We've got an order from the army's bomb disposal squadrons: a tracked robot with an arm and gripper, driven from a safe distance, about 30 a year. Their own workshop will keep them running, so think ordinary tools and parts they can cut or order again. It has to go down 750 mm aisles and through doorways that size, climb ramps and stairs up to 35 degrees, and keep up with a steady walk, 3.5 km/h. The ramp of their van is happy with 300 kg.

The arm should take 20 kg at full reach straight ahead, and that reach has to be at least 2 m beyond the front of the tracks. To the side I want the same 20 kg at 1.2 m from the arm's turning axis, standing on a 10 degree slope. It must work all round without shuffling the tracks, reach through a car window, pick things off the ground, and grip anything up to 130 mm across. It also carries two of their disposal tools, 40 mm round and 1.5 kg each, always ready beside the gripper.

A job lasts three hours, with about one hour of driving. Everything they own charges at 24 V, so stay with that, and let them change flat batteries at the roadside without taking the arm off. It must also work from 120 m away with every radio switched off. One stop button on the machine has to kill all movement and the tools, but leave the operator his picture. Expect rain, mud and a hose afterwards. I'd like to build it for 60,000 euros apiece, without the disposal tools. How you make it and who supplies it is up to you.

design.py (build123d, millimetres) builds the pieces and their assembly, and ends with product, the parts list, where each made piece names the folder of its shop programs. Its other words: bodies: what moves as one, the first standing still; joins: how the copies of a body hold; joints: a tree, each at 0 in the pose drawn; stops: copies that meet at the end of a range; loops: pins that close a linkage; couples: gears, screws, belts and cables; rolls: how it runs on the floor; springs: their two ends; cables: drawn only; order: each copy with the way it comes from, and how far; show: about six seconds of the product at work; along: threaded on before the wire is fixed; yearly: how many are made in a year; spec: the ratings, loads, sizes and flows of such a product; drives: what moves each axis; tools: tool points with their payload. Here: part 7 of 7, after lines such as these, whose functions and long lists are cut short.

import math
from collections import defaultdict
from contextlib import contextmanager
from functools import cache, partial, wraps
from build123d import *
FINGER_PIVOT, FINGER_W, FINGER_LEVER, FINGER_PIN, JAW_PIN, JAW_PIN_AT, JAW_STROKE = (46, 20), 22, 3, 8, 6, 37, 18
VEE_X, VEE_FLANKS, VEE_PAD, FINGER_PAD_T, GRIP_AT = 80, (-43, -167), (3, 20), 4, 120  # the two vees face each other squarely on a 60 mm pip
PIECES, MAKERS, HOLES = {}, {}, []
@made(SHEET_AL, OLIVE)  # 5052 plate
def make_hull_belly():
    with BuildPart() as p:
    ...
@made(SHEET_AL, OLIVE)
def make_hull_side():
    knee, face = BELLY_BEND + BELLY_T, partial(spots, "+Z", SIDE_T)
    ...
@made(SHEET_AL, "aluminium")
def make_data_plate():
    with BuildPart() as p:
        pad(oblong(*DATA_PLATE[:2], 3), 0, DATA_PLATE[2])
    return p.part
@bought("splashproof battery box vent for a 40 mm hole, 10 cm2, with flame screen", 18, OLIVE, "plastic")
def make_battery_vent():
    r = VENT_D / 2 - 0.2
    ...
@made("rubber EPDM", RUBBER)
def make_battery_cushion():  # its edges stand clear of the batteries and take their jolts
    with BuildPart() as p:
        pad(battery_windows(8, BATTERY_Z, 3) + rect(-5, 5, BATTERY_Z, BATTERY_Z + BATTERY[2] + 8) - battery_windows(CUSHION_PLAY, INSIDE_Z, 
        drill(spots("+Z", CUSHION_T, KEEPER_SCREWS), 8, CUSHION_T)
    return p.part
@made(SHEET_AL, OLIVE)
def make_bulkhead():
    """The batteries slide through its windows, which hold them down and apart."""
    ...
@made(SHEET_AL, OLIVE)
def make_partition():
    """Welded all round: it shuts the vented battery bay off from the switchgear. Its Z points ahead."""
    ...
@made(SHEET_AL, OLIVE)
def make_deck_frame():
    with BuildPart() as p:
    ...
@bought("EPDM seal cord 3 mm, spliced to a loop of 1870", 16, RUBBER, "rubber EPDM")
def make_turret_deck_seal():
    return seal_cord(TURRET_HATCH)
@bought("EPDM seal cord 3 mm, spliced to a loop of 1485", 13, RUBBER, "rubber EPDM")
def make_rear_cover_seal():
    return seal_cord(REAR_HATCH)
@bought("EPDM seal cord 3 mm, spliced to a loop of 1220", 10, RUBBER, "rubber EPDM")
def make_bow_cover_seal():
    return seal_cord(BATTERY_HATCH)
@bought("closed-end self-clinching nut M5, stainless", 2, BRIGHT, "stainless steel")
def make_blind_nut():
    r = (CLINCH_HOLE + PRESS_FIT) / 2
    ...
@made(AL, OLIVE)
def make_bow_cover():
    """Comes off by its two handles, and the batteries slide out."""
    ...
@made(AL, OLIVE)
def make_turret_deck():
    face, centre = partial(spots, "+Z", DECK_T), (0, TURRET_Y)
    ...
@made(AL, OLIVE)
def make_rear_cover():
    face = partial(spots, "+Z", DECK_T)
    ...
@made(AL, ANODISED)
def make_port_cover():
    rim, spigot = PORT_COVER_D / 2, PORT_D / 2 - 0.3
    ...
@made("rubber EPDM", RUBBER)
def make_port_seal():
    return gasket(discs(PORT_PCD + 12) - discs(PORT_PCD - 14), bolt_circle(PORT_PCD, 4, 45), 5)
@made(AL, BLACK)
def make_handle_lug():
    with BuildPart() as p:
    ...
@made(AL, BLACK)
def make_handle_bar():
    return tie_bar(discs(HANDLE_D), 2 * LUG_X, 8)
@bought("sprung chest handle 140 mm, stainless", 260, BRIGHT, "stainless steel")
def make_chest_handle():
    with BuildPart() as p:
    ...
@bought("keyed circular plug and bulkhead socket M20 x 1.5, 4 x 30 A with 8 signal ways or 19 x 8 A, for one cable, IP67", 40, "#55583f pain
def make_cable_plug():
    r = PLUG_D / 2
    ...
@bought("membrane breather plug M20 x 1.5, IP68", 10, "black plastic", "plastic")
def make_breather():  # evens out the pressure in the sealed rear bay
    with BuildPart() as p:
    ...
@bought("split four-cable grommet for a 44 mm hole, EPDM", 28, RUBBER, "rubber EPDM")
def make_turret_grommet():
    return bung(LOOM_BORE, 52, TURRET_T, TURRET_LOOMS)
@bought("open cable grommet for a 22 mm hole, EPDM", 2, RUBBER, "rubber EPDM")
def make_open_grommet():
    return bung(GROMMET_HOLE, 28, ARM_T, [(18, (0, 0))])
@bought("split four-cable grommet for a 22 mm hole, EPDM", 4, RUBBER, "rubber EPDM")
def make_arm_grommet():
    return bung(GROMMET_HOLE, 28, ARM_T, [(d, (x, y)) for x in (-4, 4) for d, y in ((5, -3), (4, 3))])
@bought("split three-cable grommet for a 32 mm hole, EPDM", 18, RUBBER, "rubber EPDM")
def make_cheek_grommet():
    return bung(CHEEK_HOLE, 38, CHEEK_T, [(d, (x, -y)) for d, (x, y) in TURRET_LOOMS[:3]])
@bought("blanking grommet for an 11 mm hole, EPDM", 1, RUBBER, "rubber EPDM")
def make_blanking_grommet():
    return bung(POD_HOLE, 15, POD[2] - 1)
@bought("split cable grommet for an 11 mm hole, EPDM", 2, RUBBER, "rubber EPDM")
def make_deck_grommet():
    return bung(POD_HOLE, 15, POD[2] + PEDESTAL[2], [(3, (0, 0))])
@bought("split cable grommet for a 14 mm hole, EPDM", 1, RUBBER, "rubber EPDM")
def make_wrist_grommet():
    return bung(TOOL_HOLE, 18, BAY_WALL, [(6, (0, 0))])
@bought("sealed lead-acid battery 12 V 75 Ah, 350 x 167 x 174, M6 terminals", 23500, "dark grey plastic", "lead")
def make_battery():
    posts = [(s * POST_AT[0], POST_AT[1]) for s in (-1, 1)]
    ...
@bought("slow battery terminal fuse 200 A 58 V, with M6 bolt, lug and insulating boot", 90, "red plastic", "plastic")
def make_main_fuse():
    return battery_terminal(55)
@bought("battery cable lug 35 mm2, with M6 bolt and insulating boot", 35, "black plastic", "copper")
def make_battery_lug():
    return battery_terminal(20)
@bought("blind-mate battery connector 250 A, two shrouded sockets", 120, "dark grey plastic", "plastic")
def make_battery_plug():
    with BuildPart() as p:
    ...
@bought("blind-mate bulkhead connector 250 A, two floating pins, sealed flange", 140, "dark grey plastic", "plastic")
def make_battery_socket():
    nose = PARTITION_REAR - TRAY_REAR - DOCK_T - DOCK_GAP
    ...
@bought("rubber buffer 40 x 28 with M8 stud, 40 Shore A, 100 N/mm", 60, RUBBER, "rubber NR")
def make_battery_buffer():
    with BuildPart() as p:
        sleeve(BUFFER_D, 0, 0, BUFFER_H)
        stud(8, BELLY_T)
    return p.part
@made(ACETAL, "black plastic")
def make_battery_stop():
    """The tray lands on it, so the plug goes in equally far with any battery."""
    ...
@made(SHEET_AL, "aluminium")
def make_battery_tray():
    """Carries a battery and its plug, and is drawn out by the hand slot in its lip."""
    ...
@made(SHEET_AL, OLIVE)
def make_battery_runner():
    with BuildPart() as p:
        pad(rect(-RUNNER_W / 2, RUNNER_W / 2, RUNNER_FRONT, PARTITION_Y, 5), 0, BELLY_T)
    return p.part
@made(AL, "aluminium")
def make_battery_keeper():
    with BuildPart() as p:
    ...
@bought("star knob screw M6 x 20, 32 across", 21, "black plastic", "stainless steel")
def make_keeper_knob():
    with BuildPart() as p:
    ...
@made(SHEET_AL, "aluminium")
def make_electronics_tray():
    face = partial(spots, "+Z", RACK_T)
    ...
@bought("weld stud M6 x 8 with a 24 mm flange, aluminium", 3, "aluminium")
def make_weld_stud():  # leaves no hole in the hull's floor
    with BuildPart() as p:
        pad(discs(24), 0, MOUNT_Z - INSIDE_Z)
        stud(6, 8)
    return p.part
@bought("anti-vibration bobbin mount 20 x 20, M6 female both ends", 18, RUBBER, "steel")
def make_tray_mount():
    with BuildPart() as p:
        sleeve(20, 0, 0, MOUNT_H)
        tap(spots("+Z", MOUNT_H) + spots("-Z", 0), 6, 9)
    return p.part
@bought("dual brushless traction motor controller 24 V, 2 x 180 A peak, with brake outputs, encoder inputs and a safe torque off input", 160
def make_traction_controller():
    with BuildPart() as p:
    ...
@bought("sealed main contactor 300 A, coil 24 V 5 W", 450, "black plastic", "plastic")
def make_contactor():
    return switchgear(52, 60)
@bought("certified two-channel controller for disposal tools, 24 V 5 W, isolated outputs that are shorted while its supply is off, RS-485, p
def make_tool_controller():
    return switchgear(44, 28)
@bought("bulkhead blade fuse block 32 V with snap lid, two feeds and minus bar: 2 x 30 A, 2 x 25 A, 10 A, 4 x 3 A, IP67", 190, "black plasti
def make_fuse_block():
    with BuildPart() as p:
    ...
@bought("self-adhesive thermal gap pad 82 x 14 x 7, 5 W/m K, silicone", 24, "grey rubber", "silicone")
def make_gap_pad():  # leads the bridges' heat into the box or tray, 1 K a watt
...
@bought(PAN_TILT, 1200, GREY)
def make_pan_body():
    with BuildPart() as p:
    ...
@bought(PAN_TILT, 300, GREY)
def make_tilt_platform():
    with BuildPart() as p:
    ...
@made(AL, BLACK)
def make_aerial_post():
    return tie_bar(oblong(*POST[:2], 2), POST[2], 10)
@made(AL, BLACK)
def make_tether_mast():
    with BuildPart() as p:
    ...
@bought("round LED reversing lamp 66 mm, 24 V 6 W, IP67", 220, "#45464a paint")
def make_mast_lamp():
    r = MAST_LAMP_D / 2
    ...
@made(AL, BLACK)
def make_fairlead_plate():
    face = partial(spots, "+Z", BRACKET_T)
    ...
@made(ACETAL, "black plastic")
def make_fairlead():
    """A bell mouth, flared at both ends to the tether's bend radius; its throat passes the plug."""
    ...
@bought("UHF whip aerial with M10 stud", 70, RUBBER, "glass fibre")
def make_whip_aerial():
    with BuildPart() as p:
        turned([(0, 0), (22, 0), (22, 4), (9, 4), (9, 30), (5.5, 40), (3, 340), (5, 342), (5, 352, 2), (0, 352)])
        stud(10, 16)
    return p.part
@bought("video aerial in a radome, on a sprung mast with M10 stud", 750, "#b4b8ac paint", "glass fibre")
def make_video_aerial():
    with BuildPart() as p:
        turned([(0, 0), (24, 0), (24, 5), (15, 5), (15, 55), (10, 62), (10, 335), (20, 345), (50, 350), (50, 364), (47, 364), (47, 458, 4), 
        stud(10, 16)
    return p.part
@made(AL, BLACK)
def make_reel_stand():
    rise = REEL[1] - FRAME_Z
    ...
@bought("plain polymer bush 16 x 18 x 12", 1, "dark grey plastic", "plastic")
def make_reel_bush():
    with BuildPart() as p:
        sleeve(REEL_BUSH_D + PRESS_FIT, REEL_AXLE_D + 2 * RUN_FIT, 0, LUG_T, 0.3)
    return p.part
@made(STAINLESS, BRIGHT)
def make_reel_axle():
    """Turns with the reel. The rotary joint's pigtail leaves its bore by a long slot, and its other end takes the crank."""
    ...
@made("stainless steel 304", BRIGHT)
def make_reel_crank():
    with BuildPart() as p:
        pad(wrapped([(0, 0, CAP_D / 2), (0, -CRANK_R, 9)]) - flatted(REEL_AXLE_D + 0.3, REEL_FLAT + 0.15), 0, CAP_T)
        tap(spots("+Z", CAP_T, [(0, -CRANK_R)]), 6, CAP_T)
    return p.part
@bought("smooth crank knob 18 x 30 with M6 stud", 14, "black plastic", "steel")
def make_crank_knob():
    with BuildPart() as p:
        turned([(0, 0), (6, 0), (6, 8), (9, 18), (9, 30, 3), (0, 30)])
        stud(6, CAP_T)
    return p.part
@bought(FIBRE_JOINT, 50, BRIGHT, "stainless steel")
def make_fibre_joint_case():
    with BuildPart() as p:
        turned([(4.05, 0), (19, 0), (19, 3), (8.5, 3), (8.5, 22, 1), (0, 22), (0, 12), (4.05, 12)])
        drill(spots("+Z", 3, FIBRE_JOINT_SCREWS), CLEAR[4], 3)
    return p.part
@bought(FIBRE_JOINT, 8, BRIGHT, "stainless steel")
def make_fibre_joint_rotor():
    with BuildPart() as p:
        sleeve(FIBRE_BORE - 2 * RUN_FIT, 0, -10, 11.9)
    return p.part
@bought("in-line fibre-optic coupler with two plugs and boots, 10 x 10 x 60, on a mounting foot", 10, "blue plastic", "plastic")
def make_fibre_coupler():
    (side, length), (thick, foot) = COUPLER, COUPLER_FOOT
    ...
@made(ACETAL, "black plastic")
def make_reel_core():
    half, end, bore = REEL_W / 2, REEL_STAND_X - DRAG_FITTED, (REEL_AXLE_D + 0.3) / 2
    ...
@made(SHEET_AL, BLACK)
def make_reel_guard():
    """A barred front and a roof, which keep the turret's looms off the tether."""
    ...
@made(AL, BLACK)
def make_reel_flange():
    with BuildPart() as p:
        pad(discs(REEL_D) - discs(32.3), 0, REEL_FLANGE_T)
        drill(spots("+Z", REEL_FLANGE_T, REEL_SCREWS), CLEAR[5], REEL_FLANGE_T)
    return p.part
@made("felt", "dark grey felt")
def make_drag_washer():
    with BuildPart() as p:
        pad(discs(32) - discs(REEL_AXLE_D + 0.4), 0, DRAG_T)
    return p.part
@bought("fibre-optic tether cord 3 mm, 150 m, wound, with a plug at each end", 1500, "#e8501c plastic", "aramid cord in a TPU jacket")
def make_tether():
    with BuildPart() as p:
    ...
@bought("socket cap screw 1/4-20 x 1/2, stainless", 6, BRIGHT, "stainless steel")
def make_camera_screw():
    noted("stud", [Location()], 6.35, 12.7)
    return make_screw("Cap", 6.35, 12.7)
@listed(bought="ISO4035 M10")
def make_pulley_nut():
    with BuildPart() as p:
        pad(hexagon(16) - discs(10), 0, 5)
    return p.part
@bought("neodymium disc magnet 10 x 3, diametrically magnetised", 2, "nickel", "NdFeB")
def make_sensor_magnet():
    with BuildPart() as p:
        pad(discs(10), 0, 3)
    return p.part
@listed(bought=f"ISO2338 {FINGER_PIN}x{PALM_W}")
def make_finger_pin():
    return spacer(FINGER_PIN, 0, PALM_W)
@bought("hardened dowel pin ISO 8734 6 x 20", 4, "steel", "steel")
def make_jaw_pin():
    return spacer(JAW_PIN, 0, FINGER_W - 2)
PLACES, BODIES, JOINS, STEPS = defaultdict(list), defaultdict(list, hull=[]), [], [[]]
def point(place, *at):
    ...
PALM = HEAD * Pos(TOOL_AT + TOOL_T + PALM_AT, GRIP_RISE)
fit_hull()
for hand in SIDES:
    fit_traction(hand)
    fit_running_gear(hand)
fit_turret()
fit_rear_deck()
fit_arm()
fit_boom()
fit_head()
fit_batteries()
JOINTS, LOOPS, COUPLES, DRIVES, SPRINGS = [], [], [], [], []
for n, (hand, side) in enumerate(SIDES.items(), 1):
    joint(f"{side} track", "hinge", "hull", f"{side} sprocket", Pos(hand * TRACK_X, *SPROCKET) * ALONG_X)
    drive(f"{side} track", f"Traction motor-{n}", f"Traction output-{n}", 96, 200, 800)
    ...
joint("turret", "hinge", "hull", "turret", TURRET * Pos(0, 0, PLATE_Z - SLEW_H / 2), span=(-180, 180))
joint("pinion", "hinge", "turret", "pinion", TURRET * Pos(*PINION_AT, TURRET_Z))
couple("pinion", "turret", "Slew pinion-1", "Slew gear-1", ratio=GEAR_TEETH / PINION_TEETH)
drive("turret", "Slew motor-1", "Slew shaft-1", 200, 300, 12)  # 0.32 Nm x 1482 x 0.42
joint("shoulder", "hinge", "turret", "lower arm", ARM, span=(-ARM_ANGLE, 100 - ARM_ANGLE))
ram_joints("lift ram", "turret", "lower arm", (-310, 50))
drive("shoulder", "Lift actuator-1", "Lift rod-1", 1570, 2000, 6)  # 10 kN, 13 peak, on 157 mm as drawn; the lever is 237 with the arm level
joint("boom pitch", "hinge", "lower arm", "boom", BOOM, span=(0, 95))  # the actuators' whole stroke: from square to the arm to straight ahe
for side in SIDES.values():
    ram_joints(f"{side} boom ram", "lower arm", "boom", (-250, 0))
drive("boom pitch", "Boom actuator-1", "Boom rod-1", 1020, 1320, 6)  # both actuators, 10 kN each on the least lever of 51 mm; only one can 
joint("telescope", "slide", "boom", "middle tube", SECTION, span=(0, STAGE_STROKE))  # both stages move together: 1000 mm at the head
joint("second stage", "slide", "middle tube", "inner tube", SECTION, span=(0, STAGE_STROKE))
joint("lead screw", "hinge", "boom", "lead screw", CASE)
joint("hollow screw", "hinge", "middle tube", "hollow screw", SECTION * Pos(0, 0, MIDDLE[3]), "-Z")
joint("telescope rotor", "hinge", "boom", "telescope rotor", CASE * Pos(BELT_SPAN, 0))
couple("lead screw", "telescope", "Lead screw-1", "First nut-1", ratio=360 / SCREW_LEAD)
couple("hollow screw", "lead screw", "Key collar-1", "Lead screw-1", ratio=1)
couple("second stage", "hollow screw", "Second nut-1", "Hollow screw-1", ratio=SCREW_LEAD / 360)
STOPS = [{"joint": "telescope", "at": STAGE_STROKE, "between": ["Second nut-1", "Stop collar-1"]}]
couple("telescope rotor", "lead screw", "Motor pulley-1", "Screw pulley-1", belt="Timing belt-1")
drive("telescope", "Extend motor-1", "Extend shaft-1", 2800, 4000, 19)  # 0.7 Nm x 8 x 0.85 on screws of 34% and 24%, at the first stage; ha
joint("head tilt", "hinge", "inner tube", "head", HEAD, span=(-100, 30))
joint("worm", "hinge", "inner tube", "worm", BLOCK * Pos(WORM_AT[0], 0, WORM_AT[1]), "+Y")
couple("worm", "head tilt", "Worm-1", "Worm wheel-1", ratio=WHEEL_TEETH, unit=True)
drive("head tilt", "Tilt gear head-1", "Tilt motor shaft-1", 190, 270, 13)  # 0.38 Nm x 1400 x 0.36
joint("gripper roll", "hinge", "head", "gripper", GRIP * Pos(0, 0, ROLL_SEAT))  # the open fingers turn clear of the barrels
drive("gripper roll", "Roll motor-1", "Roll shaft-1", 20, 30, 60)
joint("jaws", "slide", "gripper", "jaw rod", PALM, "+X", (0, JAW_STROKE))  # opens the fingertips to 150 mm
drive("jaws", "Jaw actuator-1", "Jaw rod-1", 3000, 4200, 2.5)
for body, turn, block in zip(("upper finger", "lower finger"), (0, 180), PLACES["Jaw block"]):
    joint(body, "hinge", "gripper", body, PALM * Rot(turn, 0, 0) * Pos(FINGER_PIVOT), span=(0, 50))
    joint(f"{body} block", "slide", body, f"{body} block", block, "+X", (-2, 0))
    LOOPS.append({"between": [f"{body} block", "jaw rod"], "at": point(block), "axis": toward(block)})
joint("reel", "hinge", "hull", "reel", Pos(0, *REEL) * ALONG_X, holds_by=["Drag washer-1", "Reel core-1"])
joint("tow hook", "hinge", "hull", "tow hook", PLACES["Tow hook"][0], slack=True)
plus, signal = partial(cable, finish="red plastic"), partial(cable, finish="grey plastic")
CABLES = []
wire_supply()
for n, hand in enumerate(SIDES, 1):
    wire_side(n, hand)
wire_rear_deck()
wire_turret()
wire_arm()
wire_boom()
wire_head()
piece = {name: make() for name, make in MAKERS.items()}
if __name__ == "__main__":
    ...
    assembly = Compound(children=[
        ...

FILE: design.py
        *[place * piece["Whip aerial"] for place in PLACES["Whip aerial"]],  # Whip aerial
        *[place * piece["Work lamp"] for place in PLACES["Work lamp"]],  # Work lamp
        *[place * piece["Cap screw M6x28"] for place in PLACES["Cap screw M6x28"]],  # Cap screw M6x28
        *[place * piece["Right arm side"] for place in PLACES["Right arm side"]],  # Right arm side
        *[place * piece["Arm boss"] for place in PLACES["Arm boss"]],  # Arm boss
        *[place * piece["Arm web"] for place in PLACES["Arm web"]],  # Arm web
        *[place * piece["Arm crown"] for place in PLACES["Arm crown"]],  # Arm crown
        *[place * piece["Cross boss"] for place in PLACES["Cross boss"]],  # Cross boss
        *[place * piece["Left arm side"] for place in PLACES["Left arm side"]],  # Left arm side
        *[place * piece["Pivot shim"] for place in PLACES["Pivot shim"]],  # Pivot shim
        *[place * piece["Shoulder pin"] for place in PLACES["Shoulder pin"]],  # Shoulder pin
        *[place * piece["Flush screw M8x30"] for place in PLACES["Flush screw M8x30"]],  # Flush screw M8x30
        *[place * piece["Sensor magnet"] for place in PLACES["Sensor magnet"]],  # Sensor magnet
        *[place * piece["Angle sensor"] for place in PLACES["Angle sensor"]],  # Angle sensor
        *[place * piece["Line reel"] for place in PLACES["Line reel"]],  # Line reel
        *[place * piece["Line shield"] for place in PLACES["Line shield"]],  # Line shield
        *[place * piece["Cap screw M6x130"] for place in PLACES["Cap screw M6x130"]],  # Cap screw M6x130
        *[place * piece["Binding post"] for place in PLACES["Binding post"]],  # Binding post
        *[place * piece["Line guide"] for place in PLACES["Line guide"]],  # Line guide
        *[place * piece["Junction seal"] for place in PLACES["Junction seal"]],  # Junction seal
        *[place * piece["Junction box"] for place in PLACES["Junction box"]],  # Junction box
        *[place * piece["Cap screw M4x55"] for place in PLACES["Cap screw M4x55"]],  # Cap screw M4x55
        *[place * piece["Button screw M4x8"] for place in PLACES["Button screw M4x8"]],  # Button screw M4x8
        *[place * piece["Open grommet"] for place in PLACES["Open grommet"]],  # Open grommet
        *[place * piece["Loom seal"] for place in PLACES["Loom seal"]],  # Loom seal
        *[place * piece["Loom cover"] for place in PLACES["Loom cover"]],  # Loom cover
        *[place * piece["Button screw M4x30"] for place in PLACES["Button screw M4x30"]],  # Button screw M4x30
        *[place * piece["Lift actuator"] for place in PLACES["Lift actuator"]],  # Lift actuator
        *[place * piece["Lift rod"] for place in PLACES["Lift rod"]],  # Lift rod
        *[place * piece["Eye spacer"] for place in PLACES["Eye spacer"]],  # Eye spacer
        *[place * piece["Lift pin"] for place in PLACES["Lift pin"]],  # Lift pin
        *[place * piece["Lamp standoff"] for place in PLACES["Lamp standoff"]],  # Lamp standoff
        *[place * piece["Cross shaft"] for place in PLACES["Cross shaft"]],  # Cross shaft
        *[place * piece["Set screw M8x8"] for place in PLACES["Set screw M8x8"]],  # Set screw M8x8
        *[place * piece["Shaft sleeve"] for place in PLACES["Shaft sleeve"]],  # Shaft sleeve
        *[place * piece["Cradle"] for place in PLACES["Cradle"]],  # Cradle
        *[place * piece["Set screw M8x10"] for place in PLACES["Set screw M8x10"]],  # Set screw M8x10
        *[place * piece["Clamp saddle"] for place in PLACES["Clamp saddle"]],  # Clamp saddle
        *[place * piece["Cap screw M8x60"] for place in PLACES["Cap screw M8x60"]],  # Cap screw M8x60
        *[place * piece["Elbow pin"] for place in PLACES["Elbow pin"]],  # Elbow pin
        *[place * piece["Boom actuator"] for place in PLACES["Boom actuator"]],  # Boom actuator
        *[place * piece["Boom rod"] for place in PLACES["Boom rod"]],  # Boom rod
        *[place * piece["Lead screw"] for place in PLACES["Lead screw"]],  # Lead screw
        *[place * piece["Screw collar"] for place in PLACES["Screw collar"]],  # Screw collar
        *[place * piece["Dowel 4x18"] for place in PLACES["Dowel 4x18"]],  # Dowel 4x18
        *[place * piece["First nut"] for place in PLACES["First nut"]],  # First nut
        *[place * piece["Collar bearing"] for place in PLACES["Collar bearing"]],  # Collar bearing
        *[place * piece["Key collar"] for place in PLACES["Key collar"]],  # Key collar
        *[place * piece["Hollow screw"] for place in PLACES["Hollow screw"]],  # Hollow screw
        *[place * piece["Thrust ring"] for place in PLACES["Thrust ring"]],  # Thrust ring
        *[place * piece["Second nut"] for place in PLACES["Second nut"]],  # Second nut
        *[place * piece["Stop collar"] for place in PLACES["Stop collar"]],  # Stop collar
        *[place * piece["Dowel 3x24"] for place in PLACES["Dowel 3x24"]],  # Dowel 3x24
        *[place * piece["Middle slide"] for place in PLACES["Middle slide"]],  # Middle slide
        *[place * piece["Inner slide"] for place in PLACES["Inner slide"]],  # Inner slide
        *[place * piece["Inner tube"] for place in PLACES["Inner tube"]],  # Inner tube
        *[place * piece["Flush screw M4x8"] for place in PLACES["Flush screw M4x8"]],  # Flush screw M4x8
        *[place * piece["Middle tube"] for place in PLACES["Middle tube"]],  # Middle tube
        *[place * piece["Outer tube"] for place in PLACES["Outer tube"]],  # Outer tube
        *[place * piece["Tail flange"] for place in PLACES["Tail flange"]],  # Tail flange
        *[place * piece["Outer guide"] for place in PLACES["Outer guide"]],  # Outer guide
        *[place * piece["Outer wiper"] for place in PLACES["Outer wiper"]],  # Outer wiper
        *[place * piece["Outer liner"] for place in PLACES["Outer liner"]],  # Outer liner
        *[place * piece["Middle guide"] for place in PLACES["Middle guide"]],  # Middle guide
        *[place * piece["Middle wiper"] for place in PLACES["Middle wiper"]],  # Middle wiper
        *[place * piece["Middle liner"] for place in PLACES["Middle liner"]],  # Middle liner
        *[place * piece["Head spigot"] for place in PLACES["Head spigot"]],  # Head spigot
        *[place * piece["Belt case"] for place in PLACES["Belt case"]],  # Belt case
        *[place * piece["Screw bearing inner"] for place in PLACES["Screw bearing inner"]],  # Screw bearing inner
        *[place * piece["Screw bearing outer"] for place in PLACES["Screw bearing outer"]],  # Screw bearing outer
        *[place * piece["Cap screw M6x35"] for place in PLACES["Cap screw M6x35"]],  # Cap screw M6x35
        *[place * piece["Extend motor"] for place in PLACES["Extend motor"]],  # Extend motor
        *[place * piece["Extend shaft"] for place in PLACES["Extend shaft"]],  # Extend shaft
        *[place * piece["Motor pulley"] for place in PLACES["Motor pulley"]],  # Motor pulley
        *[place * piece["Set screw M4x6"] for place in PLACES["Set screw M4x6"]],  # Set screw M4x6
        *[place * piece["Screw pulley"] for place in PLACES["Screw pulley"]],  # Screw pulley
        *[place * piece["Pulley nut"] for place in PLACES["Pulley nut"]],  # Pulley nut
        *[place * piece["Timing belt"] for place in PLACES["Timing belt"]],  # Timing belt
        *[place * piece["Cap screw M6x40"] for place in PLACES["Cap screw M6x40"]],  # Cap screw M6x40
        *[place * piece["Belt case seal"] for place in PLACES["Belt case seal"]],  # Belt case seal
        *[place * piece["Belt lid"] for place in PLACES["Belt lid"]],  # Belt lid
        *[place * piece["Clamp cap"] for place in PLACES["Clamp cap"]],  # Clamp cap
        *[place * piece["Clamp lever"] for place in PLACES["Clamp lever"]],  # Clamp lever
        *[place * piece["Box bracket"] for place in PLACES["Box bracket"]],  # Box bracket
        *[place * piece["Sensor grommet"] for place in PLACES["Sensor grommet"]],  # Sensor grommet
        *[place * piece["Sensor seal"] for place in PLACES["Sensor seal"]],  # Sensor seal
        *[place * piece["Pitch sensor"] for place in PLACES["Pitch sensor"]],  # Pitch sensor
        *[place * piece["Cap screw M4x30"] for place in PLACES["Cap screw M4x30"]],  # Cap screw M4x30
        *[place * piece["Splice box"] for place in PLACES["Splice box"]],  # Splice box
        *[place * piece["Button screw M6x16"] for place in PLACES["Button screw M6x16"]],  # Button screw M6x16
        *[place * piece["Head block"] for place in PLACES["Head block"]],  # Head block
        *[place * piece["Tilt bearing inner"] for place in PLACES["Tilt bearing inner"]],  # Tilt bearing inner
        *[place * piece["Tilt bearing outer"] for place in PLACES["Tilt bearing outer"]],  # Tilt bearing outer
        *[place * piece["Bearing spacer"] for place in PLACES["Bearing spacer"]],  # Bearing spacer
        *[place * piece["Worm wheel bearing inner"] for place in PLACES["Worm wheel bearing inner"]],  # Worm wheel bearing inner
        *[place * piece["Worm wheel bearing outer"] for place in PLACES["Worm wheel bearing outer"]],  # Worm wheel bearing outer
        *[place * piece["Yoke spacer"] for place in PLACES["Yoke spacer"]],  # Yoke spacer
        *[place * piece["Worm bush"] for place in PLACES["Worm bush"]],  # Worm bush
        *[place * piece["Worm foot bush"] for place in PLACES["Worm foot bush"]],  # Worm foot bush
        *[place * piece["Worm thrust bearing"] for place in PLACES["Worm thrust bearing"]],  # Worm thrust bearing
        *[place * piece["Worm"] for place in PLACES["Worm"]],  # Worm
        *[place * piece["Worm wheel"] for place in PLACES["Worm wheel"]],  # Worm wheel
        *[place * piece["Yoke"] for place in PLACES["Yoke"]],  # Yoke
        *[place * piece["Tilt pin"] for place in PLACES["Tilt pin"]],  # Tilt pin
        *[place * piece["Flush screw M8x25"] for place in PLACES["Flush screw M8x25"]],  # Flush screw M8x25
        *[place * piece["Pivot cap"] for place in PLACES["Pivot cap"]],  # Pivot cap
        *[place * piece["Tilt gear head"] for place in PLACES["Tilt gear head"]],  # Tilt gear head
        *[place * piece["Tilt motor"] for place in PLACES["Tilt motor"]],  # Tilt motor
        *[place * piece["Tilt motor shaft"] for place in PLACES["Tilt motor shaft"]],  # Tilt motor shaft
        *[place * piece["Cap screw M6x80"] for place in PLACES["Cap screw M6x80"]],  # Cap screw M6x80
        *[place * piece["Worm cover"] for place in PLACES["Worm cover"]],  # Worm cover
        *[place * piece["Head plate"] for place in PLACES["Head plate"]],  # Head plate
        *[place * piece["Locking pin"] for place in PLACES["Locking pin"]],  # Locking pin
        *[place * piece["Camera ring"] for place in PLACES["Camera ring"]],  # Camera ring
        *[place * piece["Camera bracket"] for place in PLACES["Camera bracket"]],  # Camera bracket
        *[place * piece["Cap screw M6x30"] for place in PLACES["Cap screw M6x30"]],  # Cap screw M6x30
        *[place * piece["Lamp driver"] for place in PLACES["Lamp driver"]],  # Lamp driver
        *[place * piece["Spot lamp"] for place in PLACES["Spot lamp"]],  # Spot lamp
        *[place * piece["Camera hood"] for place in PLACES["Camera hood"]],  # Camera hood
        *[place * piece["Roll housing"] for place in PLACES["Roll housing"]],  # Roll housing
        *[place * piece["Roll motor"] for place in PLACES["Roll motor"]],  # Roll motor
        *[place * piece["Roll shaft"] for place in PLACES["Roll shaft"]],  # Roll shaft
        *[place * piece["Roll spindle"] for place in PLACES["Roll spindle"]],  # Roll spindle
        *[place * piece["Roll cap"] for place in PLACES["Roll cap"]],  # Roll cap
        *[place * piece["Roll bearing inner"] for place in PLACES["Roll bearing inner"]],  # Roll bearing inner
        *[place * piece["Roll bearing outer"] for place in PLACES["Roll bearing outer"]],  # Roll bearing outer
        *[place * piece["Roll spacer"] for place in PLACES["Roll spacer"]],  # Roll spacer
        *[place * piece["Roll sleeve"] for place in PLACES["Roll sleeve"]],  # Roll sleeve
        *[place * piece["Spindle circlip"] for place in PLACES["Spindle circlip"]],  # Spindle circlip
        *[place * piece["Slip ring stator"] for place in PLACES["Slip ring stator"]],  # Slip ring stator
        *[place * piece["Slip ring rotor"] for place in PLACES["Slip ring rotor"]],  # Slip ring rotor
        *[place * piece["Set screw M4x12"] for place in PLACES["Set screw M4x12"]],  # Set screw M4x12
        *[place * piece["Cap screw M3x12"] for place in PLACES["Cap screw M3x12"]],  # Cap screw M3x12
        *[place * piece["Palm"] for place in PLACES["Palm"]],  # Palm
        *[place * piece["Jaw actuator"] for place in PLACES["Jaw actuator"]],  # Jaw actuator
        *[place * piece["Jaw rod"] for place in PLACES["Jaw rod"]],  # Jaw rod
        *[place * piece["Cap screw M3x16"] for place in PLACES["Cap screw M3x16"]],  # Cap screw M3x16
        *[place * piece["Finger"] for place in PLACES["Finger"]],  # Finger
        *[place * piece["Finger pad"] for place in PLACES["Finger pad"]],  # Finger pad
        *[place * piece["Jaw block"] for place in PLACES["Jaw block"]],  # Jaw block
        *[place * piece["Finger pin"] for place in PLACES["Finger pin"]],  # Finger pin
        *[place * piece["Jaw pin"] for place in PLACES["Jaw pin"]],  # Jaw pin
        *[place * piece["Lead cover"] for place in PLACES["Lead cover"]],  # Lead cover
        *[place * piece["Button screw M4x25"] for place in PLACES["Button screw M4x25"]],  # Button screw M4x25
        *[place * piece["Tool block"] for place in PLACES["Tool block"]],  # Tool block
        *[place * piece["Wrist grommet"] for place in PLACES["Wrist grommet"]],  # Wrist grommet
        *[place * piece["Cap screw M5x80"] for place in PLACES["Cap screw M5x80"]],  # Cap screw M5x80
        *[place * piece["Tool bar"] for place in PLACES["Tool bar"]],  # Tool bar
        *[place * piece["Tool barrel"] for place in PLACES["Tool barrel"]],  # Tool barrel
        *[place * piece["Barrel cap"] for place in PLACES["Barrel cap"]],  # Barrel cap
        *[place * piece["Barrel screw"] for place in PLACES["Barrel screw"]],  # Barrel screw
        *[place * piece["Standoff gauge"] for place in PLACES["Standoff gauge"]],  # Standoff gauge
        *[place * piece["Tool rail"] for place in PLACES["Tool rail"]],  # Tool rail
        *[place * piece["Sighting camera"] for place in PLACES["Sighting camera"]],  # Sighting camera
        *[place * piece["Illuminator"] for place in PLACES["Illuminator"]],  # Illuminator
        *[place * piece["Line connector"] for place in PLACES["Line connector"]],  # Line connector
        *[place * piece["Battery tray"] for place in PLACES["Battery tray"]],  # Battery tray
        *[place * piece["Battery plug"] for place in PLACES["Battery plug"]],  # Battery plug
        *[place * piece["Flush screw M3x8"] for place in PLACES["Flush screw M3x8"]],  # Flush screw M3x8
        *[place * piece["Battery"] for place in PLACES["Battery"]],  # Battery
        *[place * piece["Main fuse"] for place in PLACES["Main fuse"]],  # Main fuse
        *[place * piece["Battery lug"] for place in PLACES["Battery lug"]],  # Battery lug
        *[place * piece["Keeper standoff"] for place in PLACES["Keeper standoff"]],  # Keeper standoff
        *[place * piece["Battery keeper"] for place in PLACES["Battery keeper"]],  # Battery keeper
        *[place * piece["Battery buffer"] for place in PLACES["Battery buffer"]],  # Battery buffer
        *[place * piece["Keeper knob"] for place in PLACES["Keeper knob"]],  # Keeper knob
        *[place * piece["Bow cover"] for place in PLACES["Bow cover"]],  # Bow cover
        *[place * piece["Bow cover seal"] for place in PLACES["Bow cover seal"]],  # Bow cover seal
        *[place * piece["Chest handle"] for place in PLACES["Chest handle"]],  # Chest handle
        *[place * piece["Button screw M5x8"] for place in PLACES["Button screw M5x8"]],  # Button screw M5x8
        *[place * piece["Flush screw M5x18"] for place in PLACES["Flush screw M5x18"]],  # Flush screw M5x18
    ])

product = {
    "name": "Tracked bomb disposal robot",
    "yearly": 30,
    "pieces": PIECES,
    "bodies": BODIES,
    "joins": JOINS,  # welds are TIG; the drilling and coating that follow them have no step in the order
    "joints": JOINTS,
    "stops": STOPS,
    "loops": LOOPS,
    "couples": COUPLES,
    "springs": SPRINGS,
    "rolls": {"along": [0, -1, 0], "wheels": [["right track", "Sprocket-1"], ["left track", "Sprocket-2"]]},  # the sprockets reach the floor through the tracks
    "drives": DRIVES,
    "tools": [{"on": "Palm-1", "at": point(PALM, GRIP_AT, 0), "payload_kg": 20}],  # ahead, at full reach; to the side or with the beams astern, out to 1.4 m
    "cables": CABLES,
    "order": STEPS[0],
    "show": [
        {"move": {"roll": 500, "turret": -25, "left camera pan": 170, "right camera pan": -20, "left camera tilt": -20, "right camera tilt": -50}, "seconds": 1.5},
        {"move": {"shoulder": -50, "boom pitch": 45, "telescope": 250, "head tilt": -45, "jaws": JAW_STROKE}, "seconds": 2},
        {"move": {"jaws": 4}, "seconds": 0.7},
        {"move": {"shoulder": -10, "boom pitch": 25, "telescope": 50, "head tilt": -15, "gripper roll": 180, "turret": 40}, "seconds": 2},
    ],
    "spec": {"grams": 300000, "volts": 24},
}
